Builders of small machine tools, feeders and packaging lines need a servo motor for their horizontal axes. It is a three-phase AC motor with permanent magnets, a square flange and a keyed shaft that drives the coupling directly. It reports its shaft position to a separate drive, which already exists, as do both cables. The motor must bolt to machines drilled for the common 130 mm frame and survive splashed coolant. It works all day on a metal mounting plate. The axes stay put without current, so no holding brake is needed.

**Interfaces**

- Face: 130 mm square, spigot Ø110 h7 × 5, four M8 bolts on Ø145.
- Shaft: Ø22 h6, tip 57 mm from the face, key 6 × 6 × 40 (DIN 6885 A), M6 thread in the tip.
- Drive: 220 V three-phase, 5 A continuous, 15 A peak.
- Cables: M23 plugs. Power has three phases and earth. Feedback has seven wires: 5 V supply, serial data, backup battery and screen.

| Target | Value |
|---|---|
| Rated output | 5 N·m at 2,500 rpm, 1.3 kW |
| Peak torque | 15 N·m |
| Load on the shaft | 490 N across at mid-key, 100 N along |
| Bearing life at that load, 2,500 rpm | at least 20,000 h |
| Position | absolute in a turn, at least 100,000 steps |
| Cogging | at most 2% of rated torque |
| Length behind the face | at most 190 mm |
| Height above the shaft axis | at most 125 mm |
| Mass | at most 8 kg |
| Surroundings | 0 to 40 °C, IP65 |
| Volume | 20,000 a year |
| Works cost | at most €120 |

The designer's answer:

**What the numbers ask for**

The drive gives 5 A for 5 N·m, so the motor must make at least 1 N·m per ampere. At 2,500 rpm its own voltage must stay under 220 V. The shaft load acts at mid-key, 34.5 mm ahead of the face. Length is the tight limit: bearings, winding, sensor and cover share 190 mm.

**Fitting the torque into 190 mm**

| Choice | Taken | Alternative | Why it loses |
|---|---|---|---|
| Magnets | Neodymium, about 1.22 T | Ferrite, about 0.4 T | A third of the field needs a core near 150 mm instead of 50; length about 270 mm |
| Winding | One coil per tooth, 8.4 mm beyond each core end | Distributed, heads near 25 mm | Adds about 33 mm; length about 204 mm |
| Shell | Aluminium | Cast iron | About 1.6 kg of shell becomes 4.3 kg; motor over 9 kg |
| Position sensor | 17-bit optical encoder, 131,072 steps | Resolver read at 14 bits | 16,384 steps |
| Sockets | Elbows | Straight | Socket and plug stand some 70 mm over a seat already 70.5 mm up |

Twelve teeth face eight poles. The core is 50 mm long with a Ø74 bore. Each tooth carries 45 turns, and four coils in series make 180 turns a phase. With a gap field of about 0.95 T, the flux linkage is 180 × 0.866 × 0.966 × 2/π × 0.95 T × 0.05 m × 0.029 m = 0.13 Wb. Torque is then 1.5 × 4 × 0.13 × √2 ≈ 1.1 N·m/A. That corresponds to about 66 V per 1,000 rpm, or 165 V at rated speed. At 5 A the hot winding's resistance adds 9 V and its reactance, at right angles, a few more. At 100 °C the magnets lose about 9%, leaving 1.0 N·m/A.

The wire is 0.9 mm copper: 5 A / 0.636 mm² = 7.9 A/mm². A phase has 180 × 0.152 m of it, 0.74 Ω cold, so the hot loss is about 78 W.

**A rotor that runs smoothly and keeps its magnets**

Twelve slots and eight poles cog 24 times a turn, every 15°. Two magnet rows offset by 7.5° cancel the main part of this. The key tab in each rotor sheet stands 3.75° off a pole, so turning the second stack over gives the offset with one die.

The sixteen magnets are glued between small ribs and banded with glass tape. At 2,500 rpm each pulls outward with 0.0243 kg × 0.031 m × (262/s)² ≈ 52 N. Two turns wound at 200 N press it inward with 2 × 2 × 200 × sin 22.5° ≈ 306 N. The bands measure Ø72, leaving a 1 mm gap to the stator.

**Holding the stator without a pin**

The core is shrunk into the housing: 0.135 to 0.266 mm of interference on Ø122. A pin would pierce the sealed wall. Aluminium grows faster than steel, so at 100 °C only about 0.028 mm of the least grip remains. That gives 16 MPa of hoop stress in a 3.5 mm wall and 0.9 MPa on the core. Friction of 0.1 then holds 0.9 × 19,200 mm² × 0.1 × 0.061 m ≈ 105 N·m, seven times the peak torque. The grip vanishes near 120 °C.

The shrink swells the housing. Its front register is therefore turned afterwards, true to the stator bore. At the rear the winding blocks the tool, so that register is cut beforehand at Ø122.44 and opens to at least Ø122.5.

**Carrying the coupling's pull**

The front bearing is a 6205, centred 13.7 mm behind the face; a 6204 sits 102.3 mm further back. The front reaction is 490 × (1 + 48.2/102.3) = 721 N and the rear one 231 N. With 100 N along the shaft plus 120 N from the spring washer, the front equivalent load is about 0.56 × 721 + 1.9 × 220 ≈ 820 N. Life is (14,000/820)³ million turns, about 33,000 h at 2,500 rpm. The rear bearing, with 231 N across and 120 N along, lasts longer.

Bending is greatest at the front bearing: 23.6 N·m on Ø25 gives 15 MPa. The snap ring's Ø23.9 groove just ahead of it carries 20 N·m, also 15 MPa before its notch effect. A notch factor of 4 makes that 60 MPa, against about 250 MPa of fatigue strength in C45.

The front bearing is fixed both ways by a shaft shoulder, a snap ring, its seat and a keeper plate. The rear one slides against the wave washer as the shaft warms. An O-ring round it resists creep.

**Two plugs side by side**

Both elbows face the shaft end, so a feedback plug straight behind the power elbow would run into it. The feedback tower leans 22.5°, which moves its mouth 93.5 × sin 22.5° ≈ 36 mm aside. A 27 mm plug then passes the power elbow with about 9 mm to spare. Each elbow swivels up to 60° either way, less where the two would meet, and is locked by two set screws.

**Keeping coolant out**

A lip seal runs on the Ø25 journal. O-rings in 1.25 mm grooves close both shields and the cover, squeezed by a sixth. A gasket lies under each connector and an O-ring in each swivel.

**Making 20,000 a year for €120**

| Piece | Material | Process | What the process asks |
|---|---|---|---|
| Front and rear shields, encoder cover | Aluminium A380 | Die-cast, coated, machined | Draft, even walls, 0.6 mm stock on main turned faces |
| Housing | Aluminium 6063-T6 | Extruded, sawn, bored, tapped | One constant section |
| Stator and rotor sheets | Electrical steel M400-50A, 0.5 mm | Stamped, interlocked | Rotor smaller than the stator bore |
| Tooth insulators | PA6-GF30 V0 | Injection-moulded | Thin walls, cored saddles |
| Slot liners, wedges, separators | PET | Die-cut; liners folded | Flat blanks |
| Coils | Enamelled copper | Needle-wound in place | A clear way through each slot mouth |
| Shaft | Steel C45 | Turned, milled, ground | Reliefs at ground shoulders |
| Keeper plate | Steel S355 | Stamped, zinc-plated | Flat blank |
| Balance rings | Aluminium 5052-H32 | Stamped | Twelve holes for putty |
| Gaskets; rating plate | NBR; PET | Die-cut | Flat blanks |
| Shipping cap | LDPE | Injection-moulded | Draft |

Cost settles where the rotor sheets come from. They are stamped from the discs that fall out of the stator bore. A separate strip would use about 59 × 59 × 50 mm more steel, 1.3 kg a motor. Cost also favours die casting over milling the shields from solid.

Bearings, seals, magnets, encoder, connectors and screws are bought.

**Leads and earth**

Three phase leads rise through the pedestal to the power elbow, with slack coiled in its neck. Earth has its own screw on a bare boss in the rear shield. The seven feedback wires run half round the encoder to a plug, so the cover lifts clear.

**Assembly and service**

1. Stack, line, wind and varnish the stator. Shrink it in and turn the front register.
2. Build and balance the rotor, and press on the rear bearing. Fit the front bearing and keeper to the front shield away from the magnets, press both onto the shaft and add the snap ring through the empty seal seat.
3. Guide the rotor in and screw down the front shield.
4. Close the rear shield while drawing the leads up. Press in the lip seal and wire the power elbow.
5. Fit the encoder on its taper, align it electrically by feeding direct current, and close the cover. Add the key, rating plate and shipping cap.

The seal is replaced from the front, and the encoder from the rear once the cover is off. The rotor stays in place for both.

**Check against the brief**

| Target | Verdict |
|---|---|
| Interfaces | Face and shaft met as drawn: Ø110 h7 × 5, Ø9 holes on Ø145, Ø22 h6, tip at 57 mm. Buyer to confirm pin layouts and encoder protocol |
| 5 N·m at 2,500 rpm | Voltage met: under 180 V of 220 V. Torque open: 5.0 N·m hot, less drag, so the core must grow to about 55 mm, which still fits at under 200 V and 176 mm of length; continuous rating to be tested hot |
| 15 N·m peak | To be tested: 16.5 N·m at 15 A before saturation, about 15 hot; needs the longer core too |
| Shaft load | Met: 60 MPa with notch, of about 250; the fixed front bearing takes the 100 N |
| Bearing life | Fatigue life met: about 33,000 h by calculation, against 20,000; grease life to be tested hot |
| Position steps | Met: 131,072, against 100,000 |
| Cogging | To be tested |
| Length | Met: 171 of 190 mm |
| Height | Met: about 110 of 125 mm |
| Mass | Met: 6.6 kg nominal; the pieces sum to about 6.9 of 8 kg |
| 0 to 40 °C | To be tested in a heat run |
| IP65 | To be tested |
| €120 | Not costed; served by shared strip, extrusion and die casting; quotes and work times for 20,000 a year needed |

Weak spots still open:

- The PET films and PA6 rings limit the winding to about 130 °C, and no connector pin is left for a winding sensor. The drive's overload model and the encoder's heat alarm must protect it. The buyer has yet to confirm both; otherwise the encoder must also read a winding sensor.
- The stator's grip depends on the housing staying well below 120 °C. At the tightest fit and 0 °C the housing wall carries up to 0.293/122 × 70,000 ≈ 168 MPa, close to the 170 MPa at which the weakest 6063-T6 yields. It needs a stronger alloy, such as 6082-T6, or closer limits on the core.
- The lip seal wears, and its track is ground but not hardened; it must be brought to at least 45 HRC.
- Stowing the power leads in the elbow is hand work, still to be timed.

design.py (build123d, millimetres) builds the pieces and their assembly, and ends with product, the parts list, where each made piece names the folder of its shop programs. Its other words: bodies: what moves as one, the first standing still; joins: how the copies of a body hold; joints: a tree, each at 0 in the pose drawn; loose: taken away before the rest moves; flexible: thin and springy; cables: drawn only; order: each copy with the way it comes from, and how far; show: about six seconds of the product at work; stands: false if it is held, hung or bolted down; mounted: what a wall, door or bench holds; bends: pressed aside as the other moves; in_place: wound, tied or threaded where it sits; yearly: how many are made in a year; spec: the ratings, loads, sizes and flows of such a product; drives: what moves each axis; tools: tool points with their payload; tolerances: datums, sizes and fits that matter, by piece. Part 1 of 2:

FILE: design.py
"""AC servo motor, 130 frame: 5 N m, 2500 rpm, 220 V, twelve teeth, eight poles, serial optical encoder."""
from functools import cache
from math import atan2, cos, degrees, radians, sin, sqrt, tan

from build123d import *


# Pieces have the shaft's axis along z, rearward, and y up. A size named _AT lies that far behind the flange face.

FRAME, FRAME_CORNER, FLANGE_T, FLANGE_DRAFT = 130, 18, 12, 1
SPIGOT_D, SPIGOT_H = 109.98, 5  # 110 h7
MOUNT_PCD, MOUNT_HOLE = 145, 9
OUTPUT_D, TIP_AT, OUTPUT_SHOULDER_AT = 22, -57, -7
OUTPUT_PLAY, KEY_PRESS = 0.005, 0.03  # h6 and P9
KEY_W, KEY_L, KEY_DEPTH, KEY_FROM_TIP = 6, 40, 3.5, 2.5
TIP_THREAD = (6, 22)  # diameter and depth
KEY_ANGLE = -48

# Common to the die castings and their joints
STOCK, DRAFT, CORE_DRAFT, PIN_DRAFT, LEAD_IN = 0.6, 1.5, 2, 2.5, 0.5
REGISTER_D, REGISTER_L, REGISTER_PLAY, SHIELD_ROOM_D = 122.5, 5, 0.04, 116  # H7/h7
CORD, GROOVE_FROM, GROOVE_W, GROOVE_DEPTH = 1.5, 1.3, 2, 1.25  # greased O-rings, squeezed by a sixth
RAMP_L, RAMP_H = 1, 0.4  # lead-in for O-rings and press fits
PITCH = {2.5: 0.45, 3: 0.5, 4: 0.7, 6: 1}
CLEARANCE = {2.5: 2.9, 3: 3.4, 4: 4.5, 6: 6.6}
MOUTH = 0.3  # chamfer on holes
WASHERS, WASHER_T = {3: (7, 3.2), 4: (9, 4.3)}, 0.5  # DIN 137, pressed flat: outside and bore
BOSS_D, INNER_RIB_W = 9, 3

# Front shield
RECESS_D, RECESS_FLOOR_AT, HUB_D = 99, 2, 56
RIBS, RIB_W, RIB_AT, RECESS_DRAFT, RECESS_BLEND = 8, 6.5, -3, 5, 1
POCKET_W, POCKET_DEPTH = 11.5, 7
FRONT_WEB_AT, FRONT_HUB_D, INNER_RIB_AT = 5, 61, 14
# Cored pockets beside the register, as the outer corners of each
FRONT_POCKETS = [[(62.2, 18.5), (61.6, 53), (58.2, 53), (55.5, 44.7), (47.5, 44.7), (43.5, 50.5), (30, 50.5)], [(62.2, -18.5), (62.2, -26.5), (50, -26.5)]]
FRONT_PIN, REAR_PIN, CORE_PIN_D = (59.8, -46), (51.7, -38), 4.6
SEAL_D, SEAL_W, SEAL_AT, SEAL_STOP_D = 45, 7, -3.5, 41

# Housing
HOUSING_AT, HOUSING_L, HOUSING_D = 16, 79, 129
LOBE_W, BAND_W = 85, 38
FIN_PITCH, FIN_T, FIN_GROOVES, SHALLOW_GROOVE, DEEP_GROOVE = 5, 2, 4, 2, 9
BODY_SCREW, BODY_THREAD = (59, -35), (6, 13)
EXTRUDED_BORE, STATOR_STOP_D = 119, 120.4
GROOVE_YS = [BAND_W / 2 + (FIN_T + FIN_PITCH) / 2 + k * FIN_PITCH for k in range(FIN_GROOVES)]

# Rear shield, from its joint face
REAR_AT = HOUSING_AT + HOUSING_L
REAR_L, REAR_D, LUG_T = 30, 126, 9.5
REAR_FIN_GAP, REAR_FIN_TIP, REAR_FIN_CORNER = 2.2, 1.4, 3
REAR_POCKETS = [[(50, 21), (62.4, 21), (62.4, 39.8), (44, 39.8)], [(50, -21), (62.4, -21), (62.4, -29), (50, -29)]]
PAD_W, PEDESTAL_H, WELL_D = 30, 70.5, 23
WELL_FLOOR, LEAD_HOLE_D, LEAD_HOLE_Z = 60.5, 15, 13
REAR_WALL, REAR_HUB_D, REAR_RIB_Z, COVER_BOSS_Z = 4, 55, 21, 19
EARTH_R, EARTH_Z, EARTH_FACE_D, EARTH_THREAD = 38, 17, 12, (4, 9)

# Encoder cover, from its joint face
COVER_AT = REAR_AT + REAR_L
COVER_L, COVER_D, COVER_DRAFT = 46, 95.6, 1
COVER_BORE, COVER_END = 90, 3
COVER_RIBS, COVER_RIB_PITCH, COVER_RIB_W, COVER_RIB_R = 6, 5.6, 3.2, 51.3
COVER_PCD, EAR_W, EAR_T, COVER_THREAD = 108, 10, 8, (4, 7.2)
TOWER_LEAN, TOWER_H = 22.5, 67
TOWER_PIN = (-13, 50.5)

# M23 x 1 elbow receptacles, from the underside of the flange
PLATE_W, PLATE_T, PLATE_HOLES, PLATE_THREAD = 29, 3, 23, (2.5, 5)
COLLAR_D, COLLAR_H, NECK_D, NECK_LUG_W, NECK_LUG_H = 27, 10, 25.8, 12, 3
SWIVEL_D, SWIVEL_NOSE_D, SWIVEL_STEP_Z, SWIVEL_PLAY, ELBOW_BORE, HEAD_BORE = 23, 22, 4.5, 0.05, 18, 19.6
SWIVEL_CORD, SWIVEL_RING_Z, SWIVEL_GROOVE_W, SWIVEL_GROOVE_D = 1, 2.2, 1.4, 20.4
LOCK_SCREW, LOCK_SCREW_Z, LOCK_BOSS_W, SWIVEL_TURN = (3, 4), 7, 6, 60  # two set screws run in grooves that let the elbow turn so far each way
ELBOW_H, ELBOW_W, ELBOW_NOSE, ELBOW_REACH = 25.7, 26, 19, 34.5
PANEL, PANEL_T = [(7, -2), (1, 6), (-8, 6), (-8, -2)], 0.4  # raised on both cheeks, about the crossing of the elbow's axes
MOUTH_D, MOUTH_BORE, INSERT_FACE, INSERT_BACK = 23, 20.6, 11, 16
PIN_TIP, PIN_TAIL = 3, 19
POWER_PIN_D, POWER_PIN_R, SIGNAL_PIN_D, SIGNAL_PIN_R = 2.4, 4.75, 1.5, 5.8
CLIP_W, CLIP_T, CLIP_PRESS = 2.4, 0.4, 0.2
GASKET_T, GASKET_FITTED = 1, 0.8

# Stator
CORE_AT, CORE_L, SHEET_T = 38, 50, 0.5  # the die stacks to this length within one sheet; 2 stay free before the rear register
STATOR_D, STATOR_BORE, STATOR_SHRINK = 122, 74, 0.2  # the core is shrunk into an H6 bore
REGISTER_SWELL = 0.06  # the least by which the shrink opens the housing's rear register
NOTCH_W, NOTCH_R = 4, 59.3  # clocks the core in the winder and for the shrinking mandrel
TEETH, TOOTH_W, SHOE_R, YOKE_R, SLOT_OPENING, SLOT_CORNER = 12, 13, 39, 53.5, 3, 0.5  # lined, the opening leaves the needle 2.5
PEGS, PEG_D, PEG_R, PEG_L, PEG_PRESS = 4, 3, 55.5, 3, 0.08
LOCK_D, LOCK_H, LOCKS, STATOR_LOCK_R, ROTOR_LOCK_R = 3, 0.25, 4, 48, 23  # half-sheared interlocks
FILM_T, CUFF, LIP_R = 0.25, 2.5, 37.5  # the liner's cuffs, and its lips in the slot's mouth, give the creepage distance
SADDLE_H, CHEEK_T, CHEEK_W, CHEEK_H, RIM_H, RIM_NOTCH_W = 3.5, 1.5, 16.5, 7, 9.5, 4  # 3.5 between cheeks for the needle
COPPER_D, WIRE_D = 0.9, 0.98  # IEC 60317-13 grade 2, class 200, bare and over the enamel
WIRE_PITCH, LAYER_TURNS, WIRE_BEND, TAIL_H, NEEDLE_WAY = 0.99, (13, 12, 8, 8, 4), 1.5, 9.5, 2.2  # short outer layers leave the needle its way
WEDGE_W, WEDGE_T, SEPARATOR_W, SEPARATOR_L = 5.5, 0.5, 13.5, 68
SHEETS = round(CORE_L / SHEET_T)
HALF_SLOT = 180 / TEETH
LINER_L = CORE_L + 2 * CUFF
COIL_FLANK = TOOTH_W / 2 + FILM_T + WIRE_D + (len(LAYER_TURNS) - 1) * WIRE_PITCH

# Rotor
POLES, SKEW, ROTOR_CORE_D, ROTOR_BORE, ROTOR_PRESS = 8, 7.5, 57, 36, 0.04
MAGNET_T, MAGNET_EDGE, MAGNET_ARC, POLE_RIB_W, POLE_RIB_H = 7, 2.8, 42, 1.3, 0.8
BAND_T, TAB_DEPTH = 0.5, 2
RING_T, BALANCE_HOLES, BALANCE_D, BALANCE_R, GLUE_PLAY = 2, 12, 5, 26.5, 0.2

# Shaft and bearings: bore, outside, width
FRONT_BEARING, FRONT_BEARING_AT = (25, 52, 15), 6.2  # 6205; it stands 0.2 out of its seat, so that the keeper squeezes it
REAR_BEARING, REAR_BEARING_AT = (20, 47, 14), 109  # 6204
BALL_D = 7.9
JOURNAL_PRESS, SEAT_PLAY = 0.005, 0.02  # k5 and H7
FRONT_SHOULDER_D, SHAFT_COLLAR_D, SHAFT_COLLAR_L, REAR_SHOULDER_D = 31, 40, 4, 26
SNAP_T, SNAP_GROOVE_D, SNAP_GROOVE_W, RELIEF = 1.2, 23.9, 1.3, 0.25  # DIN 471
STUB_D, STUB_FROM_AT, STUB_END_AT, STUB_THREAD = 9, 125, 142, (4, 9)
TAPER, TAPER_L = 0.1, 10  # the encoder's 9 mm 1:10 taper
KEEPER_W, KEEPER_CORNER, KEEPER_T, KEEPER_BORE, KEEPER_PCD, KEEPER_THREAD = 74, 7, 3, 45, 84, (4, 9)
WAVE_D, WAVE_W, WAVE_T, WAVE_FITTED, WAVES = 46.4, 3.5, 0.6, 2.5, 3
HUB_FACE_AT, KEEPER_AT = HOUSING_AT + REGISTER_L, FRONT_BEARING_AT + FRONT_BEARING[2]
WAVE_AT = REAR_BEARING_AT + REAR_BEARING[2]
CREEP_RING_AT, CREEP_GROOVE_D = REAR_BEARING_AT + REAR_BEARING[2] / 2, 49.6  # a lightly squeezed O-ring keeps the floating outer ring from turning
SEAT_FROM_AT, SEAT_TO_AT = CORE_AT - RING_T - RAMP_L, CORE_AT + CORE_L + RING_T
KEY_AT = TIP_AT + KEY_FROM_TIP + KEY_L / 2

# Encoder
ENCODER_AT = COVER_AT + REGISTER_L
SHAFT_HOLE_D, ENCODER_PCD, ENCODER_ANGLES, ENCODER_THREAD = 30, 60, (150, 330), (3, 6.5)
ENCODER_D, ENCODER_L, ENCODER_BASE_L, ENCODER_PORT_D = 48, 28, 10, 10
TETHER_T, TETHER_H, TETHER_W, TETHER_BORE, TETHER_SLOT = 0.3, 3, 12, 38, 8  # the slots' length is in degrees
QUILL_D, QUILL_COLLAR_D, QUILL_L, QUILL_DRAW, QUILL_WEB, QUILL_PLAY = 14, 18, 22, 1, 4, 0.04
SOCKET_AT, SOCKET_DEPTH, SOCKET_PINS, SOCKET_PITCH, SOCKET_H = 154, 4, 7, 1.25, 4.25
LOOP_R = 36  # the leads go half round the encoder from the tower to the socket, so that the cover lifts clear
HUB_SCREW_AT = STUB_END_AT + QUILL_DRAW + QUILL_WEB

# Shipping cap and rating plate
CAP_L, CAP_WALL, CAP_DRAFT, CAP_STAND_OFF = 47, 1.2, 0.5, 2
CAP_RIB_W, CAP_GRIP, MOULD_PLAY = 0.8, 0.2, 0.3
LABEL_W, LABEL_L, LABEL_T = 30, 60, 0.2

# Limits of the fits, under and over the nominal size: ISO 286 for cut faces, and the lamination die's own
SPIGOT_LIMITS, OUTPUT_LIMITS, JOURNAL_LIMITS, REGISTER_LIMITS = (-0.035, 0), (-0.013, 0), (0.002, 0.011), (-0.04, 0)  # h7, h6, k5 and h7
FRONT_SEAT_LIMITS, REAR_SEAT_LIMITS = (0, 0.03), (0, 0.025)  # H7
STATOR_LIMITS, ROTOR_BORE_LIMITS = (-0.04, 0.066), (-0.045, 0.025)
REGISTER_LANDS = (GROOVE_FROM / 2, REGISTER_L - 2 * LEAD_IN)  # gauged on both sides of the O-ring


def polar(r, angle):
    return r * cos(radians(angle)), r * sin(radians(angle))


def turned(points, angle):
    """Corners (x, y, and a radius if they have one) turned about the origin."""
    c, s = polar(1, angle)
    return [(x * c - y * s, x * s + y * c, *rest) for x, y, *rest in points]


def lean(length, angle=DRAFT):
    return length * tan(radians(angle))


def outline(corners, plane=Plane.XZ):
    """A sketch through corners (u, v) or (u, v, radius); on the usual plane they are (r, z), for a revolve."""
    with BuildSketch(plane) as sketch:
        with BuildLine():
            area = sum(a[0] * b[1] - a[1] * b[0] for a, b in zip(corners, [*corners[1:], corners[0]]))
            Polyline(*[c[:2] for c in corners[::1 if area > 0 else -1]], close=True)
        make_face()
        for u, v, radius in (c for c in corners if len(c) == 3):
            fillet(sketch.vertices().sort_by_distance((u, v, 0))[0], radius)
    return sketch.sketch


def forward(z):
    """A plane at z that faces the shaft end; its y is the piece's -y."""
    return Plane((0, 0, z), x_dir=(1, 0, 0), z_dir=(0, 0, -1))


def pad_plane(height, z=PAD_W / 2):
    """The seat of a connector: z outward, y toward the shaft end."""
    return Plane((0, height, z), x_dir=(1, 0, 0), z_dir=(0, 1, 0))


QUARTERS = (0, 90, 180, 270)
BODY_SCREWS = [turned([BODY_SCREW], a)[0] for a in QUARTERS]
MOUNT_HOLES = [polar(MOUNT_PCD / 2, a + 45) for a in QUARTERS]
KEEPER_HOLES = [polar(KEEPER_PCD / 2, a + 45) for a in QUARTERS]
KEEPER_SCREWS = turned(KEEPER_HOLES, 180 / RIBS)
COVER_SCREWS = [polar(COVER_PCD / 2, a) for a in QUARTERS]
PLATE_SCREWS = [turned([(PLATE_HOLES / 2, PLATE_HOLES / 2)], a)[0] for a in QUARTERS]
ENCODER_SCREWS = [polar(ENCODER_PCD / 2, a) for a in ENCODER_ANGLES]
EAR_HOLES = turned(COVER_SCREWS, TOWER_LEAN)
POWER_PINS = [polar(POWER_PIN_R, a) for a in QUARTERS]
SIGNAL_PINS = sorted([(0, 0), *(polar(SIGNAL_PIN_R, 30 + TOWER_LEAN + 60 * k) for k in range(6))], key=lambda p: (round(p[0]), p[1]))


def drill_depth(d, depth):
    """To the point of the 140 degree tap drill, two pitches and its cone past the thread."""
    return round(depth + 2 * PITCH[d] + lean((d - PITCH[d]) / 2, 20), 1)


@cache
def tapped_hole(d, depth):
    """A blind thread with its chamfer and tap drill, from z = 0 down."""
    r, core, point = d / 2, (d - PITCH[d]) / 2, drill_depth(d, depth)
    with BuildPart() as hole:
        revolve(outline([(0, 0), (r + MOUTH, 0), (r, -MOUTH), (r, -depth), (core, -depth), (core, lean(core, 20) - point), (0, -point)]), Axis.Z)
    return hole.part


def register(d, z, way):
    """Corners of a register that stands on the face at z: O-ring groove, land and lead-in."""
    r, root = (d - REGISTER_PLAY) / 2, d / 2 - GROOVE_DEPTH
    steps = [(r, 0), (r, GROOVE_FROM), (root, GROOVE_FROM), (root, GROOVE_FROM + GROOVE_W), (r, GROOVE_FROM + GROOVE_W), (r, REGISTER_L - LEAD_IN), (r - LEAD_IN, REGISTER_L)]
    return [(x, z + way * h) for x, h in steps]


# Front shield

def flange_body():
    """The square flange, and the neck that takes the housing's outline."""
    with BuildPart() as body:
        with BuildSketch(Plane.XY.offset(-STOCK)):
            RectangleRounded(FRAME, FRAME, FRAME_CORNER)
        extrude(amount=HOUSING_AT + 2 * STOCK, taper=FLANGE_DRAFT)
        with BuildSketch(forward(HOUSING_AT + STOCK)) as reliefs:
            with GridLocations(LOBE_W + 30, LOBE_W + 30, 2, 2):
                Rectangle(30, 30)
            Circle(HOUSING_D / 2, mode=Mode.SUBTRACT)
            fillet(reliefs.vertices(), 1)
        extrude(amount=HOUSING_AT + STOCK - FLANGE_T, taper=3, mode=Mode.SUBTRACT)
    return body.part


def screw_pockets():
    with BuildPart() as pockets:
        for angle in QUARTERS:
            with BuildSketch(Plane.XY.offset(-STOCK).rotated((0, 0, angle))):
                SlotCenterPoint((FRAME / 2 + POCKET_W, BODY_SCREW[1]), BODY_SCREW, POCKET_W)
            extrude(amount=POCKET_DEPTH + STOCK, taper=3)
    return pockets.part


def cored_pockets(shapes, z0, z1):
    """Tapered pockets in a joint face at z0, outside its register."""
    with BuildPart() as pockets:
        for corners in shapes:
            for z, inset in ((z0, 0), (z1, lean(abs(z1 - z0), PIN_DRAFT))):
                with BuildSketch(Plane.XY.offset(z)) as sketch:
                    add(outline([(0, 0), *corners], Plane.XY))
                    if inset:
                        offset(amount=-inset, kind=Kind.INTERSECTION)
                    Circle(REGISTER_D / 2 + 1 + inset, mode=Mode.SUBTRACT)
                    fillet(sketch.vertices(), 1.2 - inset)
            loft(ruled=True)
    return pockets.part


def core_pin(d, z0, z1):
    """A tapered pin of the die, d across at its root z0."""
    with BuildPart() as pin:
        revolve(outline([(0, z0), (d / 2, z0), (d / 2 - lean(abs(z1 - z0), PIN_DRAFT), z1), (0, z1)]), Axis.Z)
    return pin.part


@cache
def front_shield_casting():
    """As it leaves the die, which parts at the flange face."""
    nose, back, waist = -SPIGOT_H - STOCK, HUB_FACE_AT + STOCK, SEAL_AT + SEAL_W - STOCK
    seat, joint = FRONT_BEARING[1] / 2 - 0.4, HOUSING_AT + STOCK
    with BuildPart() as casting:
        add(flange_body())
        revolve(outline([(0, nose), (SPIGOT_D / 2 + 0.4, nose), (SPIGOT_D / 2 + STOCK, -STOCK), (REGISTER_D / 2 + STOCK, joint), (REGISTER_D / 2 + 0.4, back), (0, back)]), Axis.Z)
        add(front_recess(), mode=Mode.SUBTRACT)
        add(screw_pockets(), mode=Mode.SUBTRACT)
        # Cored bolt holes, and pockets that take the lumps out of the corners
        with Locations(*MOUNT_HOLES):
            add(core_pin(MOUNT_HOLE - 0.5, -STOCK, FLANGE_T), mode=Mode.SUBTRACT)
        with Locations(*BODY_SCREWS):
            add(core_pin(CLEARANCE[6] - 0.5, joint, POCKET_DEPTH), mode=Mode.SUBTRACT)
        with PolarLocations(0, 4):
            add(cored_pockets(FRONT_POCKETS, joint, FRONT_WEB_AT), mode=Mode.SUBTRACT)
            with Locations(FRONT_PIN):
                add(core_pin(CORE_PIN_D, FLANGE_T, FRONT_WEB_AT - 1), mode=Mode.SUBTRACT)
        # Hollow back with ribs and the keeper's bosses
        deep = lean(back - FRONT_WEB_AT, PIN_DRAFT)
        revolve(outline([(FRONT_HUB_D / 2, back), (FRONT_HUB_D / 2 + deep, FRONT_WEB_AT, 1.5), (SHIELD_ROOM_D / 2 - deep, FRONT_WEB_AT, 1.5), (SHIELD_ROOM_D / 2, back)]), Axis.Z, mode=Mode.SUBTRACT)
        with BuildSketch(Plane.XY.offset(FRONT_WEB_AT - 1)):
            with PolarLocations((FRONT_HUB_D + SHIELD_ROOM_D) / 4, RIBS, start_angle=180 / RIBS):
                Rectangle((SHIELD_ROOM_D - FRONT_HUB_D) / 2 + 2, INNER_RIB_W)
        extrude(amount=INNER_RIB_AT - FRONT_WEB_AT + 1, taper=3)
        with BuildSketch(Plane.XY.offset(FRONT_WEB_AT - 1)):
            with Locations(*KEEPER_SCREWS):
                Circle(BOSS_D / 2 + 0.3)
        extrude(amount=back - FRONT_WEB_AT + 1, taper=CORE_DRAFT)
        # Cored seats of seal and bearing
        revolve(outline([(0, nose), (SEAL_D / 2 - 0.4, nose), (SEAL_D / 2 - 0.9, waist), (SEAL_STOP_D / 2 - STOCK - 0.2, waist), (SEAL_STOP_D / 2 - STOCK, FRONT_BEARING_AT + STOCK),
                         (seat - deep, FRONT_BEARING_AT + STOCK), (seat, back), (0, back)]), Axis.Z, mode=Mode.SUBTRACT)
    return casting.part


def front_recess():
    """What the die forms between hub and spigot: a ring with blended ribs across its floor."""
    nose, hub, rim = -SPIGOT_H - STOCK, HUB_D / 2, RECESS_D / 2
    wall, flank = lean(RECESS_FLOOR_AT - nose, RECESS_DRAFT), lean(RECESS_FLOOR_AT - RIB_AT, RECESS_DRAFT)
    with BuildPart() as rib:
        extrude(outline([(-RIB_W / 2 - flank, RECESS_FLOOR_AT), (-RIB_W / 2, RIB_AT, RECESS_BLEND), (RIB_W / 2, RIB_AT, RECESS_BLEND), (RIB_W / 2 + flank, RECESS_FLOOR_AT)],
                        Plane.YZ.offset(hub / 2)), amount=rim, dir=(1, 0, 0))
    with BuildPart() as recess:
        revolve(outline([(hub, nose), (hub + wall, RECESS_FLOOR_AT), (rim - wall, RECESS_FLOOR_AT), (rim, nose)]), Axis.Z)
        with PolarLocations(0, RIBS):
            add(rib.part, mode=Mode.SUBTRACT)
        fillet(recess.edges().filter_by(GeomType.LINE).group_by(Axis.Z)[-1], 2 * RECESS_BLEND)
        fillet([edge for face in recess.faces().filter_by(GeomType.CONE) for edge in face.edges().group_by(Axis.Z)[-1]], RECESS_BLEND)
    return recess.part


def make_front_shield():
    seat, seal_stop = (FRONT_BEARING[1] + SEAT_PLAY) / 2, SEAL_AT + SEAL_W
    with BuildPart() as shield:
        add(front_shield_casting())
        # Turned: seal seat, spigot, flange face, joint face, register and bearing seat
        revolve(outline([(SEAL_STOP_D / 2, seal_stop), (SEAL_D / 2, seal_stop), (SEAL_D / 2, RAMP_L - SPIGOT_H), (SEAL_D / 2 + RAMP_H, -SPIGOT_H),
                         (SPIGOT_D / 2 - LEAD_IN, -SPIGOT_H), (SPIGOT_D / 2, LEAD_IN - SPIGOT_H), (SPIGOT_D / 2, 0), (FRAME, 0), (FRAME, HOUSING_AT),
                         *register(REGISTER_D, HOUSING_AT, 1), (seat + LEAD_IN, HUB_FACE_AT), (seat, HUB_FACE_AT - LEAD_IN), (seat, FRONT_BEARING_AT),
                         (KEEPER_BORE / 2, FRONT_BEARING_AT), (SEAL_STOP_D / 2, FRONT_BEARING_AT - 1)]), Axis.Z, mode=Mode.INTERSECT)
        with Locations(forward(0)):
            with Locations(*MOUNT_HOLES):
                CounterSinkHole(MOUNT_HOLE / 2, MOUNT_HOLE / 2 + MOUTH, counter_sink_angle=90)
        with Locations(*BODY_SCREWS):
            Hole(CLEARANCE[6] / 2)
        with Locations(*[(x, y, HUB_FACE_AT) for x, y in KEEPER_SCREWS]):
            add(tapped_hole(*KEEPER_THREAD), mode=Mode.SUBTRACT)
    return shield.part


# Housing

@cache
def housing_section():
    """The extrusion. Each side has shallow grooves over its screw, and deep ones in its other fin group."""
    gap, tip = FIN_PITCH - FIN_T, FRAME / 2
    with BuildSketch() as lobe:
        with Locations((tip, (LOBE_W + BAND_W) / 4), (tip, -(LOBE_W + BAND_W) / 4)):
            Rectangle(20, (LOBE_W - BAND_W) / 2, align=(Align.MAX, Align.CENTER))
        for y in GROOVE_YS:
            deep = min(DEEP_GROOVE, tip - sqrt((HOUSING_D / 2 + gap / 2 + 0.2) ** 2 - y ** 2) + gap / 2)
            for side, depth in ((1, deep), (-1, SHALLOW_GROOVE)):
                with Locations((tip, side * y)):
                    SlotOverall(2 * depth, gap, mode=Mode.SUBTRACT)
        fillet(lobe.vertices().group_by(Axis.X)[-1], 0.45)
    with BuildSketch() as section:
        Circle(HOUSING_D / 2)
        with PolarLocations(0, 4):
            add(lobe.sketch)
        roots = [v for v in section.vertices() if abs(Vector(v).length - HOUSING_D / 2) < 0.01 and min(abs(v.X), abs(v.Y)) > 1]
        fillet(roots, 1)
        Circle(EXTRUDED_BORE / 2, mode=Mode.SUBTRACT)
    return section.sketch


REAR_REGISTER_D = REGISTER_D - REGISTER_SWELL
FRONT_REGISTER = [(STATOR_STOP_D / 2, REGISTER_L + 3), (REGISTER_D / 2, REGISTER_L + 2), (REGISTER_D / 2, RAMP_L), (REGISTER_D / 2 + RAMP_H, 0)]
REAR_REGISTER = [(REAR_REGISTER_D / 2 + RAMP_H, HOUSING_L), (REAR_REGISTER_D / 2, HOUSING_L - RAMP_L), (REAR_REGISTER_D / 2, HOUSING_L - REGISTER_L), (STATOR_D / 2, HOUSING_L - REGISTER_L - RAMP_L)]
STATOR_SEAT = [(STATOR_D / 2, CORE_AT - HOUSING_AT), (STATOR_STOP_D / 2, CORE_AT - HOUSING_AT)]


def make_housing():
    with BuildPart() as housing:
        extrude(housing_section(), amount=HOUSING_L, dir=(0, 0, 1))
        revolve(outline([(0, HOUSING_L), *REAR_REGISTER, *STATOR_SEAT, *FRONT_REGISTER, (0, 0)]), Axis.Z, mode=Mode.SUBTRACT)
        with Locations(*[Location((x, y, z), (flip, 0, 0)) for x, y in BODY_SCREWS for z, flip in ((0, 180), (HOUSING_L, 0))]):
            add(tapped_hole(*BODY_THREAD), mode=Mode.SUBTRACT)
    return housing.part


# Rear shield

def rear_lobe():
    """One side of the rear shield: the screw's lug, and five tapered fins."""
    width, top = (LOBE_W - BAND_W) / 2, REAR_L - 0.3
    with BuildPart() as lobe:
        with BuildSketch(Plane.XY.offset(-STOCK)):
            with Locations((FRAME / 2, (LOBE_W + BAND_W) / 4)):
                Rectangle(24, width, align=(Align.MAX, Align.CENTER))
        extrude(amount=top + STOCK, taper=1)
        fillet(lobe.edges().group_by(Axis.Z)[-1].sort_by(Axis.X)[-1], REAR_FIN_CORNER)
        root, mouth = REAR_FIN_GAP / 2, (FIN_PITCH - REAR_FIN_TIP) / 2
        for y in GROOVE_YS:
            extrude(outline([(y - mouth, REAR_L), (y - root, LUG_T, 1), (y + root, LUG_T, 1), (y + mouth, REAR_L)], Plane.YZ.offset(FRAME / 2 - DEEP_GROOVE - 2).rotated((0, -CORE_DRAFT, 0))), amount=FRAME, dir=(1, 0, 0), mode=Mode.SUBTRACT)
        with BuildSketch(Plane.XY.offset(-STOCK)):
            with Locations((FRAME / 2, -(LOBE_W + BAND_W) / 4)):
                RectangleRounded(24, width, 1, align=(Align.MAX, Align.CENTER))
        extrude(amount=LUG_T + STOCK, taper=DRAFT)
        with Locations(BODY_SCREW):
            add(core_pin(CLEARANCE[6] - 0.5, LUG_T, -STOCK), mode=Mode.SUBTRACT)
    return lobe.part


def rear_pockets():
    """What is cored out of one side from the joint face."""
    with BuildPart() as pockets:
        add(cored_pockets(REAR_POCKETS, -STOCK, LUG_T - 3))
        with Locations(REAR_PIN):
            add(core_pin(CORE_PIN_D, -STOCK, LUG_T - 3))
    return pockets.part


def lead_well():
    """What the die's slide forms in the pedestal: a well, and the leads' hole in its floor."""
    with BuildPart() as well:
        with BuildSketch(pad_plane(PEDESTAL_H + 2).reverse()):
            Circle(WELL_D / 2)
        extrude(amount=PEDESTAL_H + 2 - WELL_FLOOR, taper=3)
        with BuildSketch(pad_plane(WELL_FLOOR, z=LEAD_HOLE_Z).reverse()):
            Circle(LEAD_HOLE_D / 2)
        extrude(amount=WELL_FLOOR - SHIELD_ROOM_D / 2 + 2, taper=3)
    return well.part


@cache
def rear_shield_casting():
    """As it leaves the die, which parts at the joint face."""
    nose, back, top = -REGISTER_L - STOCK, REAR_L + STOCK, REAR_L + REGISTER_L + STOCK
    floor, inner_floor, step = REAR_L - REAR_WALL, REAR_L + REGISTER_L - REAR_WALL, COVER_BORE / 2 - REAR_WALL
    hub, shoulder, seat = REAR_BEARING_AT - REAR_AT - 1, WAVE_AT + WAVE_FITTED - REAR_AT - STOCK, REAR_BEARING[1] / 2 - 0.4
    with BuildPart() as casting:
        revolve(outline([(0, nose), (REGISTER_D / 2 + 0.4, nose), (REGISTER_D / 2 + STOCK, -STOCK), (REAR_D / 2, -STOCK), (REAR_D / 2 - lean(back), back, 1.5),
                         (COVER_BORE / 2 + STOCK, back), (COVER_BORE / 2 + 0.4, top), (0, top)]), Axis.Z)
        with PolarLocations(0, 4):
            add(rear_lobe())
        with PolarLocations(0, 4):
            add(rear_pockets(), mode=Mode.SUBTRACT)
        # Pedestal of the power connector
        with BuildSketch(Plane.XY.offset(-STOCK)):
            with Locations((0, PEDESTAL_H + STOCK + 0.3)):
                Rectangle(PAD_W + 1, 16, align=(Align.CENTER, Align.MAX))
        extrude(amount=back + STOCK, taper=1)
        # Room for the leads round the bearing's hub
        revolve(outline([(0, nose), (SHIELD_ROOM_D / 2, nose), (SHIELD_ROOM_D / 2 - lean(floor - nose, CORE_DRAFT), floor, 1.5), (step, floor, 1.5), (step - 0.5, inner_floor, 1.5),
                         (REAR_HUB_D / 2 + lean(inner_floor - hub, CORE_DRAFT), inner_floor, 1.5), (REAR_HUB_D / 2, hub), (seat, hub), (seat - 0.55, shoulder),
                         (SHAFT_HOLE_D / 2 - 0.4, shoulder), (SHAFT_HOLE_D / 2 - 0.8, top), (0, top)]), Axis.Z, mode=Mode.SUBTRACT)
        # Ribs, and bosses for the encoder, the earth screw and the cover
        with BuildSketch(forward(REAR_L - 1)):
            with PolarLocations((step + SHIELD_ROOM_D / 2) / 2, 6, start_angle=ENCODER_ANGLES[0]):
                Rectangle(SHIELD_ROOM_D / 2 - step + 2, INNER_RIB_W)
        extrude(amount=REAR_L - 1 - REAR_RIB_Z - 1, taper=3)
        with BuildSketch(forward(inner_floor + 1)):
            with PolarLocations((step + REAR_HUB_D / 2) / 2, 6, start_angle=ENCODER_ANGLES[0]):
                Rectangle(step - REAR_HUB_D / 2 + 5, INNER_RIB_W + 1)
        extrude(amount=inner_floor + 1 - REAR_RIB_Z, taper=3)
        for places, d, root, face in ((ENCODER_SCREWS, BOSS_D - 1, inner_floor + 1, REAR_RIB_Z - 1), ([(0, EARTH_R)], BOSS_D + 1, inner_floor + 1, EARTH_Z - STOCK), (COVER_SCREWS, BOSS_D, floor + 1, COVER_BOSS_Z)):
            with BuildSketch(forward(root)):
                with Locations(*[(x, -y) for x, y in places]):
                    Circle(d / 2)
            extrude(amount=root - face, taper=CORE_DRAFT)
        add(lead_well(), mode=Mode.SUBTRACT)
    return casting.part


def make_rear_shield():
    seat, hub, shoulder, top = (REAR_BEARING[1] + SEAT_PLAY) / 2, REAR_BEARING_AT - REAR_AT - 1, WAVE_AT + WAVE_FITTED - REAR_AT, REAR_L + REGISTER_L
    with BuildPart() as shield:
        add(rear_shield_casting())
        # Turned: both registers and joint faces, the shaft's hole and the bearing seat
        revolve(outline([*register(REGISTER_D, 0, -1)[::-1], (FRAME, 0), (FRAME, REAR_L), *register(COVER_BORE, REAR_L, 1), (SHAFT_HOLE_D / 2 + LEAD_IN, top), (SHAFT_HOLE_D / 2, top - LEAD_IN),
                         (SHAFT_HOLE_D / 2, shoulder), (seat, shoulder), (seat, hub + LEAD_IN), (seat + 2 * LEAD_IN, hub - LEAD_IN), (seat + 2 * LEAD_IN, -REGISTER_L)]), Axis.Z, mode=Mode.INTERSECT)
        with Locations((0, 0, CREEP_RING_AT - REAR_AT)):
            Cylinder(CREEP_GROOVE_D / 2, GROOVE_W, mode=Mode.SUBTRACT)
        # The connector's seat is milled flat
        with Locations(pad_plane(PEDESTAL_H)):
            Box(2 * PAD_W, 2 * PAD_W, 5, align=(Align.CENTER, Align.CENTER, Align.MIN), mode=Mode.SUBTRACT)
            with Locations(*PLATE_SCREWS):
                add(tapped_hole(*PLATE_THREAD), mode=Mode.SUBTRACT)
        with Locations(*BODY_SCREWS):
            Hole(CLEARANCE[6] / 2)
        with Locations(*[(x, y, REAR_L) for x, y in COVER_SCREWS]):
            add(tapped_hole(*COVER_THREAD), mode=Mode.SUBTRACT)
        with Locations(*[(x, y, top) for x, y in ENCODER_SCREWS]):
            add(tapped_hole(*ENCODER_THREAD), mode=Mode.SUBTRACT)
        # The earth boss is faced to bare metal
        with Locations(Location((0, EARTH_R, EARTH_Z), (180, 0, 0))):
            Cylinder(EARTH_FACE_D / 2, 2 * STOCK, align=(Align.CENTER, Align.CENTER, Align.MIN), mode=Mode.SUBTRACT)
            add(tapped_hole(*EARTH_THREAD), mode=Mode.SUBTRACT)
    return shield.part


# Encoder cover: its +y is the tower

def tower_bore():
    """What the die's slide forms in the tower."""
    with BuildPart() as bore:
        with BuildSketch(pad_plane(TOWER_H + 2).reverse()):
            Circle(WELL_D / 2)
        extrude(amount=TOWER_H + 7 - COVER_BORE / 2, taper=CORE_DRAFT)
    return bore.part


@cache
def cover_casting():
    """As it leaves the die, which parts at the joint face."""
    room, floor = COVER_BORE / 2 - 0.3, COVER_L - COVER_END
    ribs = [a + 45 + (k - (COVER_RIBS - 1) / 2) * COVER_RIB_PITCH for a in QUARTERS for k in range(COVER_RIBS)]
    with BuildPart() as casting:
        revolve(outline([(0, -STOCK), (COVER_D / 2, -STOCK), (COVER_D / 2 - lean(COVER_L, COVER_DRAFT), COVER_L, 1), (0, COVER_L)]), Axis.Z)
        # Ribs on the diagonals, but where the tower stands
        with BuildPart(mode=Mode.PRIVATE) as rib:
            with BuildSketch(Plane.XY.offset(-STOCK)):
                with Locations((COVER_RIB_R - 4, 0)):
                    RectangleRounded(8, COVER_RIB_W, 1.4)
            extrude(amount=COVER_L - LEAD_IN, taper=0.7)
            fillet(rib.edges().group_by(Axis.Z)[-1], 0.7)
        with Locations(*[Rot(0, 0, a + TOWER_LEAN) for a in ribs if not 45 < a < 90]):
            add(rib.part)
        with BuildSketch(Plane.XY.offset(-STOCK)):
            with PolarLocations(COVER_PCD / 2 - EAR_W / 2, 4, start_angle=TOWER_LEAN):
                SlotOverall(2 * EAR_W, EAR_W)
            with Locations((-PAD_W / 2, EAR_HOLES[1][1] - 0.5)):
                Rectangle(EAR_W, EAR_W)
        extrude(amount=EAR_T + STOCK, taper=CORE_DRAFT)
        # Tower of the feedback connector
        with BuildSketch(Plane.XY.offset(-STOCK)):
            with Locations((0, TOWER_H + STOCK + 0.3)):
                Rectangle(PAD_W, 30, align=(Align.CENTER, Align.MAX))
        extrude(amount=PAD_W + STOCK, taper=COVER_DRAFT)
        revolve(outline([(0, -STOCK), (room, -STOCK), (room - lean(floor), floor, 1.5), (0, floor)]), Axis.Z, mode=Mode.SUBTRACT)
        add(tower_bore(), mode=Mode.SUBTRACT)
        with Locations(TOWER_PIN):
            add(core_pin(CORE_PIN_D, -STOCK, EAR_T / 2), mode=Mode.SUBTRACT)
    return casting.part


def make_encoder_cover():
    r = COVER_BORE / 2
    with BuildPart() as cover:
        add(cover_casting())
        # Turned: joint face, and the bore that goes over the O-ring
        revolve(outline([(0, -1), (FRAME, -1), (FRAME, 0), (r + RAMP_H, 0), (r, RAMP_L), (r, REGISTER_L + 1), (r - 1, REGISTER_L + 2), (0, REGISTER_L + 2)]), Axis.Z, mode=Mode.SUBTRACT)
        with Locations(pad_plane(TOWER_H)):
            Box(2 * PAD_W, 2 * PAD_W, 5, align=(Align.CENTER, Align.CENTER, Align.MIN), mode=Mode.SUBTRACT)
            with Locations(*PLATE_SCREWS):
                add(tapped_hole(*PLATE_THREAD), mode=Mode.SUBTRACT)
        with Locations(*EAR_HOLES):
            Hole(CLEARANCE[4] / 2)
    return cover.part


# Stator

def slot_corners(mouth, inset=0):
    """One slot about +x, or what a lining of that thickness leaves of it: from its mouth round a shoe, a tooth's flank and the yoke, and back."""
    shoe, flank, yoke, half, radius = SHOE_R + inset, TOOTH_W / 2 + inset, YOKE_R - inset, SLOT_OPENING / 2 - inset, SLOT_CORNER - inset
    tip = lean(shoe, HALF_SLOT) - half / cos(radians(HALF_SLOT))
    side = [(mouth, -half), *turned([(shoe, tip, SLOT_CORNER + inset), (shoe, flank, radius), (yoke, flank, radius)], -HALF_SLOT)]
    return [*side, (yoke / cos(radians(HALF_SLOT)), 0, radius), *[(x, -y, *r) for x, y, *r in side[::-1]]]


SLOT = slot_corners(STATOR_BORE / 2 - 1)
NOTCH = [(NOTCH_R, -NOTCH_W / 2, 0.3), (STATOR_D / 2 + 0.5, -NOTCH_W / 2, 0.3), (STATOR_D / 2 + 0.5, NOTCH_W / 2, 0.3), (NOTCH_R, NOTCH_W / 2, 0.3)]


def interlocked(section, lock_r, end):
    """A lamination. Its pegs press into the pits of the next; the end sheet of a stack has holes for them."""
    with BuildPart() as sheet:
        extrude(section, amount=SHEET_T, dir=(0, 0, 1))
        with BuildSketch():
            with PolarLocations(lock_r, LOCKS):
                Circle(LOCK_D / 2)
        extrude(amount=SHEET_T if end else LOCK_H, mode=Mode.SUBTRACT)
        if not end:
            with BuildSketch(Plane.XY.offset(SHEET_T)):
                with PolarLocations(lock_r, LOCKS):
                    Circle(LOCK_D / 2)
            extrude(amount=LOCK_H)
    return sheet.part


@cache
def stator_section():
    with BuildSketch() as section:
        Circle((STATOR_D + STATOR_SHRINK) / 2)
        Circle(STATOR_BORE / 2, mode=Mode.SUBTRACT)
        with PolarLocations(0, TEETH, start_angle=HALF_SLOT):
            add(outline(SLOT, Plane.XY), mode=Mode.SUBTRACT)
        with PolarLocations(PEG_R, PEGS):
            Circle(PEG_D / 2, mode=Mode.SUBTRACT)
        add(outline(NOTCH, Plane.XY), mode=Mode.SUBTRACT)
    return section.sketch


def make_stator_lamination():
    return interlocked(stator_section(), STATOR_LOCK_R, end=False)


def make_stator_end_lamination():
    return interlocked(stator_section(), STATOR_LOCK_R, end=True)


def saddle_pockets():
    """Cored from the sole, to an even wall."""
    with BuildPart() as pockets:
        with BuildSketch():
            with Locations(((SHOE_R + YOKE_R) / 2, 0)):
                with GridLocations(0, (TOOTH_W - CHEEK_T) / 2, 1, 2):
                    RectangleRounded(YOKE_R - SHOE_R, (TOOTH_W - 3 * CHEEK_T) / 2, 1)
        extrude(amount=SADDLE_H - CHEEK_T, taper=3)
        fillet(pockets.edges().group_by(Axis.Z)[-1], 0.5)
    return pockets.part


def saddle():
    """On the end of the tooth along +x: the wire's bed, and the cheek that keeps it from the bore."""
    with BuildPart() as bed:
        with BuildSketch():
            with Locations(((SHOE_R + YOKE_R) / 2, 0)):
                Rectangle(YOKE_R - SHOE_R + CHEEK_T, TOOTH_W)
        extrude(amount=SADDLE_H, taper=1)
        fillet(bed.edges().filter_by(Axis.X).group_by(Axis.Z)[-1], 1.2)
        with BuildSketch():
            with Locations((SHOE_R - CHEEK_T / 2, 0)):
                Rectangle(CHEEK_T, CHEEK_W)
        extrude(amount=CHEEK_H, taper=1)
    return bed.part


def make_tooth_insulator():
    """One ring for each end of the core: a rim with a saddle for every tooth, notched for the coils' tails and their lacing, and pegged to the yoke."""
    peg, notch = (PEG_D + PEG_PRESS) / 2, RIM_NOTCH_W / 2
    with BuildPart() as gap:
        extrude(outline([(-notch - 0.5, RIM_H), (-notch, RIM_H / 2, 1), (notch, RIM_H / 2, 1), (notch + 0.5, RIM_H)], Plane.YZ.offset(YOKE_R)), amount=4 * CHEEK_T, dir=(1, 0, 0))
    with BuildPart() as foot:
        with BuildSketch():
            RectangleRounded(PEG_D + 0.5, 2 * PEG_D, 1)
        extrude(amount=CHEEK_T, taper=1)
        revolve(outline([(0, 0), (peg, 0), (peg, LEAD_IN - PEG_L), (peg - MOUTH, -PEG_L), (0, -PEG_L)]), Axis.Z)
    with BuildPart() as insulator:
        with BuildSketch():
            RegularPolygon(YOKE_R + CHEEK_T, TEETH, major_radius=False, rotation=HALF_SLOT)
        extrude(amount=RIM_H, taper=1)
        with BuildSketch(forward(RIM_H)):
            RegularPolygon(YOKE_R + lean(RIM_H, 1), TEETH, major_radius=False, rotation=HALF_SLOT)
        extrude(amount=RIM_H, taper=1, mode=Mode.SUBTRACT)
        with PolarLocations(0, TEETH, start_angle=HALF_SLOT):
            add(gap.part, mode=Mode.SUBTRACT)
        with PolarLocations(0, TEETH):
            add(saddle())
            add(saddle_pockets(), mode=Mode.SUBTRACT)
        with PolarLocations(PEG_R, PEGS):
            add(foot.part)
    return insulator.part


def make_slot_liner():
    with BuildPart() as liner:
        extrude(outline(slot_corners(LIP_R) + slot_corners(LIP_R, FILM_T)[::-1], Plane.XY), amount=LINER_L, dir=(0, 0, 1))
    return liner.part


def film_strip(width, length, thickness):
    with BuildPart() as strip:
        with BuildSketch():
            RectangleRounded(width, length, 1)
        extrude(amount=thickness)
    return strip.part


def make_slot_wedge():
    """Lies on the liner's two shoulders, closes the slot and shuts the separator in."""
    return film_strip(WEDGE_W, LINER_L, WEDGE_T)


def make_phase_separator():
    return film_strip(SEPARATOR_W, SEPARATOR_L, FILM_T)


# Both tails leave at the rear: the start beside the rim in the first layer, the finish at the inner end of the last
COIL_START = Vector(YOKE_R - FILM_T - WIRE_D / 2 - 0.05, -TOOTH_W / 2 - FILM_T - WIRE_D / 2)
COIL_FINISH = Vector(COIL_START.X - (sum(LAYER_TURNS[::2]) - sum(LAYER_TURNS[1::2]) - 0.5) * WIRE_PITCH, COIL_FLANK - WIRE_D / 2)
# In the slot about +x: the crest of the liner's shoulders, and the separator, which leans on one coil
WEDGE_R = (SHOE_R - SLOT_CORNER) / cos(radians(HALF_SLOT)) - lean(SLOT_OPENING / 2 + SLOT_CORNER, HALF_SLOT) + SLOT_CORNER + FILM_T
SEPARATOR_XY = (WEDGE_R + WEDGE_T + SEPARATOR_W / 2, FILM_T - NEEDLE_WAY / 2)


def winding():
    """The wire's way as (straight, radius of the next corner, sideways step in it). A turn climbs at the front end, and steps on by a quarter of the pitch in each corner."""
    side, end = CORE_L + 2 * SADDLE_H + WIRE_D - 2 * WIRE_BEND, -2 * COIL_START.Y - 2 * WIRE_BEND
    tail = CORE_L / 2 + TAIL_H - side / 2
    layers = [layer for layer, turns in enumerate(LAYER_TURNS) for _ in range(turns)]
    way = []
    for last, layer in zip([0, *layers], layers):
        climb, radius, step = (layer - last) * WIRE_PITCH, WIRE_BEND + layer * WIRE_PITCH, WIRE_PITCH / (4 if layer % 2 else -4)
        way += [(side + (climb if way else tail), radius - climb, step), (end, radius, step), (side, radius, step), (end, radius, step)]
    return [*way[:-2], (side + tail, 0, 0)]


def make_coil():
    """Round the tooth along +x."""
    start = COIL_START + Vector(0, 0, CORE_L / 2 + TAIL_H)
    here, heading, toward, path = start, Vector(0, 0, -1), Vector(0, 1, 0), []
    for straight, radius, step in winding():
        bend = here + heading * straight
        path.append(Edge.make_line(here, bend))
        here = bend + (heading + toward) * radius + Vector(step, 0, 0)
        if radius:
            reach = sqrt(2 * radius ** 2 + step ** 2 / 2) - radius
            first, second = bend + heading * reach, here - toward * reach
            middle = (first + second) / 2
            path += [Edge.make_tangent_arc(bend, heading, middle), Edge.make_tangent_arc(middle, second - first, here)]
        heading, toward = toward, -heading
    with BuildPart() as coil:
        with BuildSketch(Plane(start, z_dir=(0, 0, -1))):
            Circle(WIRE_D / 2)
        sweep(path=Wire(path), clean=False)
    return coil.part


# Rotor

FRONT_JOURNAL, REAR_JOURNAL, CORE_SEAT = FRONT_BEARING[0] + JOURNAL_PRESS, REAR_BEARING[0] + JOURNAL_PRESS, ROTOR_BORE + ROTOR_PRESS
# Steps of the shaft from each end up to its collar: diameter, where the step begins, and the length of its lead-in, which on the stub is the encoder's taper
SHAFT_FRONT = [(OUTPUT_D - OUTPUT_PLAY, TIP_AT, RAMP_L), (FRONT_JOURNAL, OUTPUT_SHOULDER_AT, RAMP_L), (FRONT_SHOULDER_D, KEEPER_AT, LEAD_IN), (CORE_SEAT, SEAT_FROM_AT, RAMP_L), (SHAFT_COLLAR_D, SEAT_TO_AT, LEAD_IN)]
SHAFT_REAR = [(STUB_D, STUB_END_AT, TAPER_L), (REAR_JOURNAL, STUB_FROM_AT, RAMP_L), (REAR_SHOULDER_D, REAR_BEARING_AT, LEAD_IN), (SHAFT_COLLAR_D, SEAT_TO_AT + SHAFT_COLLAR_L, LEAD_IN)]
# The snap ring's groove and the reliefs at ground shoulders: diameter and front edge
SHAFT_GROOVES = [(SNAP_GROOVE_D, FRONT_BEARING_AT - SNAP_T - SEAT_PLAY), (FRONT_BEARING[0] - 2 * RELIEF, KEEPER_AT - SNAP_GROOVE_W),
                 (ROTOR_BORE - 2 * RELIEF, SEAT_TO_AT - SNAP_GROOVE_W), (REAR_BEARING[0] - 2 * RELIEF, REAR_BEARING_AT)]
# Keyways: the width, the floor's distance from the axis, and the centres of both ends
KEYWAYS = [(KEY_W - KEY_PRESS, OUTPUT_D / 2 - KEY_DEPTH, KEY_AT - (KEY_L - KEY_W) / 2, KEY_AT + (KEY_L - KEY_W) / 2),
           (KEY_W, ROTOR_BORE / 2 - TAB_DEPTH - 0.2, SEAT_FROM_AT - KEY_W / 2, CORE_AT + CORE_L)]


def make_shaft():
    front = [c for d, z, ramp in SHAFT_FRONT for c in ((d / 2 - LEAD_IN, z), (d / 2, z + ramp))]
    rear = [c for d, z, ramp in SHAFT_REAR for c in ((d / 2 - LEAD_IN, z), (d / 2, z - ramp))]
    for side in (front, rear):
        for k in range(len(side) - 2, 0, -2):
            side.insert(k, (side[k - 1][0], side[k][1]))
    with BuildPart() as shaft:
        revolve(outline([(0, TIP_AT), *front, *rear[::-1], (0, STUB_END_AT)]), Axis.Z)
        for d, z in SHAFT_GROOVES:
            revolve(outline([(d / 2, z), (d, z), (d, z + SNAP_GROOVE_W), (d / 2, z + SNAP_GROOVE_W)]), Axis.Z, mode=Mode.SUBTRACT)
        for width, floor, start, end in KEYWAYS:
            with BuildSketch(Plane.YZ.offset(floor)):
                SlotCenterPoint((0, (start + end) / 2), (0, end), width)
            extrude(amount=SHAFT_COLLAR_D, mode=Mode.SUBTRACT)
        with Locations(forward(TIP_AT)):
            add(tapped_hole(*TIP_THREAD), mode=Mode.SUBTRACT)
        with Locations((0, 0, STUB_END_AT)):
            add(tapped_hole(*STUB_THREAD), mode=Mode.SUBTRACT)
    return shaft.part


@cache
def rotor_section():
    """The key tab lies on +x and the poles half the skew off it, so that a stack turned over gives the other row."""
    with BuildSketch() as section:
        Circle(ROTOR_CORE_D / 2)
        with PolarLocations(ROTOR_CORE_D / 2, POLES, start_angle=180 / POLES + SKEW / 2):
            RectangleRounded(2 * POLE_RIB_H, POLE_RIB_W, 0.3)
        Circle(ROTOR_BORE / 2, mode=Mode.SUBTRACT)
        with Locations((ROTOR_BORE / 2, 0)):
            RectangleRounded(2 * TAB_DEPTH, KEY_W - 0.05, 0.5)
        with PolarLocations(ROTOR_LOCK_R, LOCKS, start_angle=180 / LOCKS):
            Circle(PEG_D / 2, mode=Mode.SUBTRACT)
    return section.sketch


def make_rotor_lamination():
    return interlocked(rotor_section(), ROTOR_LOCK_R, end=False)


def make_rotor_end_lamination():
    return interlocked(rotor_section(), ROTOR_LOCK_R, end=True)


def make_magnet():
    r, half = ROTOR_CORE_D / 2, MAGNET_ARC / 2
    with BuildPart() as magnet:
        with BuildSketch():
            with BuildLine():
                seat = ThreePointArc(polar(r, half), (r, 0), polar(r, -half))
                crown = ThreePointArc(polar(r + MAGNET_EDGE, -half), (r + MAGNET_T, 0), polar(r + MAGNET_EDGE, half))
                Line(seat @ 1, crown @ 0)
                Line(crown @ 1, seat @ 0)
            make_face()
        extrude(amount=CORE_L / 2, dir=(0, 0, 1))
    return magnet.part


def plain_ring(d, bore, length):
    with BuildPart() as ring:
        with BuildSketch():
            Circle(d / 2)
            Circle(bore / 2, mode=Mode.SUBTRACT)
        extrude(amount=length)
    return ring.part

def make_magnet_band():
    """Two turns of tape, wound at 200 N over one row and cured: taut from crown to crown, it presses each magnet home with 300 N."""
    top, edge = ROTOR_CORE_D / 2 + MAGNET_T, Vector(*polar(ROTOR_CORE_D / 2 + MAGNET_EDGE, MAGNET_ARC / 2))
    centre = (top ** 2 - edge.length ** 2) / (2 * (top - edge.X))
    with BuildPart() as band:
        with BuildSketch():
            for crown, mode in ((top - centre + BAND_T, Mode.ADD), (top - centre, Mode.SUBTRACT)):
                add(outline([(*polar(centre + crown / cos(radians(180 / POLES)), 360 / POLES * k), crown) for k in range(POLES)], Plane.XY), mode=mode)
        extrude(amount=CORE_L / 2)
    return band.part


RING_D, RING_BORE = ROTOR_CORE_D + 2 * MAGNET_T, CORE_SEAT + GLUE_PLAY / 2


def make_balance_ring():
    with BuildPart() as ring:
        add(plain_ring(RING_D, RING_BORE, RING_T))
        with PolarLocations(BALANCE_R, BALANCE_HOLES):
            Hole(BALANCE_D / 2)
    return ring.part


def make_balance_putty():
    with BuildPart() as putty:
        revolve(outline([(0, 0), (BALANCE_D / 2, 0), (BALANCE_D / 2, RING_T), (4, RING_T), (3.5, RING_T + 1.2, 1), (0, RING_T + 1.2)]), Axis.Z)
    return putty.part


def make_key():
    with BuildPart() as key:
        with BuildSketch(Plane.YZ):
            SlotOverall(KEY_L, KEY_W, rotation=90)
        extrude(amount=KEY_W)
        chamfer(key.edges().group_by(Axis.X)[0] + key.edges().group_by(Axis.X)[-1], 0.3)
    return key.part


def cap_body(wall):
    """The shaft and its key, grown by wall; from the cap's mouth at z = 0 forward."""
    flare = lean(CAP_L, CAP_DRAFT) + MOULD_PLAY / 2 + wall
    with BuildPart() as body:
        with BuildSketch(forward(0)):
            Circle(OUTPUT_D / 2 + flare)
        extrude(amount=CAP_L + wall, taper=CAP_DRAFT)
        with BuildSketch(forward(0)):
            RectangleRounded(OUTPUT_D / 2 - KEY_DEPTH + KEY_W + flare, KEY_W + 2 * flare, 0.9 + wall / 3, align=(Align.MIN, Align.CENTER))
        extrude(amount=CAP_L + wall, taper=CAP_DRAFT)
        fillet(body.faces().sort_by(Axis.Z)[0].edges(), 0.4 + wall / 4)
    return body.part


def make_shipping_cap():
    r, tip, end = OUTPUT_D / 2, CAP_STAND_OFF - CAP_L, -CAP_L - CAP_WALL / 4
    with BuildPart() as rib:
        extrude(outline([(r + CAP_WALL / 2, -CAP_L / 2), (r - CAP_GRIP, tip + 12), (r - CAP_GRIP, tip), (r - 2.5, tip), (r - 3, end), (r + CAP_WALL / 2, end)]), amount=CAP_RIB_W / 2, both=True)
    with BuildPart() as cap:
        add(cap_body(CAP_WALL))
        add(cap_body(0), mode=Mode.SUBTRACT)
        # Three ribs grip the shaft and stop on its end
        with PolarLocations(0, 3, start_angle=60):
            add(rib.part)
    return cap.part


# Bearings and seals

def make_keeper_plate():
    with BuildPart() as keeper:
        with BuildSketch():
            RectangleRounded(KEEPER_W, KEEPER_W, KEEPER_CORNER)
        extrude(amount=KEEPER_T)
        Hole(KEEPER_BORE / 2)
        with Locations(*KEEPER_HOLES):
            Hole(CLEARANCE[4] / 2)
    return keeper.part


def make_inner_ring(bore, outside, width):
    with BuildPart() as ring:
        add(plain_ring(bore + 0.32 * (outside - bore), bore, width))
        chamfer(ring.edges().filter_by(GeomType.CIRCLE).group_by(SortBy.RADIUS)[0], 0.5)
        with Locations((0, 0, width / 2)):
            Torus((bore + outside) / 4, BALL_D / 2 + 0.02, mode=Mode.SUBTRACT)
    return ring.part


def make_outer_ring(bore, outside, width):
    """With the balls and both seals."""
    lip, land, r = (bore + 0.32 * (outside - bore)) / 2 + 0.05, (outside - 0.3 * (outside - bore)) / 2, outside / 2
    half = [(land, 1.5), (lip, 1.5), (lip, 0.3), (land, 0.3), (land, 0), (r - 0.6, 0), (r, 0.6)]
    with BuildPart() as ring:
        revolve(outline(half + [(x, width - z) for x, z in half[::-1]]), Axis.Z)
        with Locations((0, 0, width / 2)):
            with PolarLocations((bore + outside) / 4, round((bore + outside) / 8.5), start_angle=20):
                Sphere(BALL_D / 2)
    return ring.part


def make_snap_ring():
    r = SNAP_GROOVE_D / 2
    with BuildPart() as ring:
        with BuildSketch():
            with Locations((-0.6, 0)):
                Circle(r + 2.4)
            with Locations((r + 2, 2.8), (r + 2, -2.8)):
                Circle(2.1)
                Circle(1, mode=Mode.SUBTRACT)
            Circle(r, mode=Mode.SUBTRACT)
            Rectangle(2 * r, 1.6, align=(Align.MIN, Align.CENTER), mode=Mode.SUBTRACT)
        extrude(amount=SNAP_T)
    return ring.part


def make_wave_washer():
    """Squeezed from its free height of 4; it stands 0.2 into the ring and the shoulder that it presses on."""
    rise, steps = (WAVE_FITTED - WAVE_T) / 2 + 0.2, 8
    with BuildPart() as wave:
        for k in range(steps + 1):
            with BuildSketch(Plane.XZ.rotated((0, 0, 360 / WAVES * k / steps))):
                with Locations(((WAVE_D - WAVE_W) / 2, WAVE_FITTED / 2 + rise * sin(radians(360 * k / steps)))):
                    Rectangle(WAVE_W, WAVE_T)
        loft()
    with BuildPart() as washer:
        with PolarLocations(0, WAVES):
            add(wave.part)
    return washer.part


def make_shaft_seal():
    """DIN 3760 AS: the closed face looks out, the sprung lip in."""
    r, out = FRONT_BEARING[0] / 2, SEAL_D / 2 + 0.1
    with BuildPart() as seal:
        revolve(outline([(r, 0), (r + 2.5, 0), (r + 3, 0.6), (r + 5.5, 0.6), (r + 6, 0), (out, 0, 0.5), (out, SEAL_W - 1), (out - 0.6, SEAL_W), (out - 2, SEAL_W), (out - 2, 2.2),
                         (r + 2, 2.2), (r + 2, 4), (r + 3, 4.5), (r + 3, 6), (r + 0.8, 6), (r - 0.2, 5), (r + 0.8, 2.5), (r + 0.8, 1.2), (r, 0.5)]), Axis.Z)
    return seal.part


def make_o_ring(bore, cord=CORD):
    with BuildPart() as ring:
        Torus((bore + cord) / 2, cord / 2)
    return ring.part


def make_spring_washer(d):
    return plain_ring(*WASHERS[d], WASHER_T)


def make_button_screw(d, length):
    """ISO 7380."""
    with BuildPart() as screw:
        with BuildSketch(Plane.XZ):
            with BuildLine():
                Polyline((0.39 * d, 0.55 * d), (0, 0.55 * d), (0, -length), (0.38 * d, -length), (d / 2, 0.12 * d - length), (d / 2, 0), (0.95 * d, 0), (0.95 * d, 0.08 * d))
                ThreePointArc((0.95 * d, 0.08 * d), (0.7 * d, 0.38 * d), (0.39 * d, 0.55 * d))
            make_face()
        revolve(axis=Axis.Z)
        with BuildSketch(forward(0.55 * d)):
            RegularPolygon(5 * d / 16, 6, major_radius=False)
        extrude(amount=d / 3, mode=Mode.SUBTRACT)
    return screw.part


def make_set_screw(d, length):
    """ISO 4026."""
    with BuildPart() as screw:
        revolve(outline([(0, -length), (0.38 * d, -length), (d / 2, 0.12 * d - length), (d / 2, 0), (0, 0)]), Axis.Z)
        with BuildSketch(forward(0)):
            RegularPolygon(d / 4, 6, major_radius=False)
        extrude(amount=d / 2, mode=Mode.SUBTRACT)
    return screw.part


def make_screw(d, length):
    """ISO 4762."""
    head, key = {2.5: (4.5, 2), 3: (5.5, 2.5), 4: (7, 3), 6: (10, 5)}[d]
    with BuildPart() as screw:
        revolve(outline([(0, -length), (0.38 * d, -length), (d / 2, 0.12 * d - length), (d / 2, 0), (head / 2, 0), (head / 2, 0.9 * d), (0.45 * head, d), (0, d)]), Axis.Z)
        with BuildSketch(forward(d)):
            RegularPolygon(key / 2, 6, major_radius=False)
        extrude(amount=0.55 * d, mode=Mode.SUBTRACT)
    return screw.part
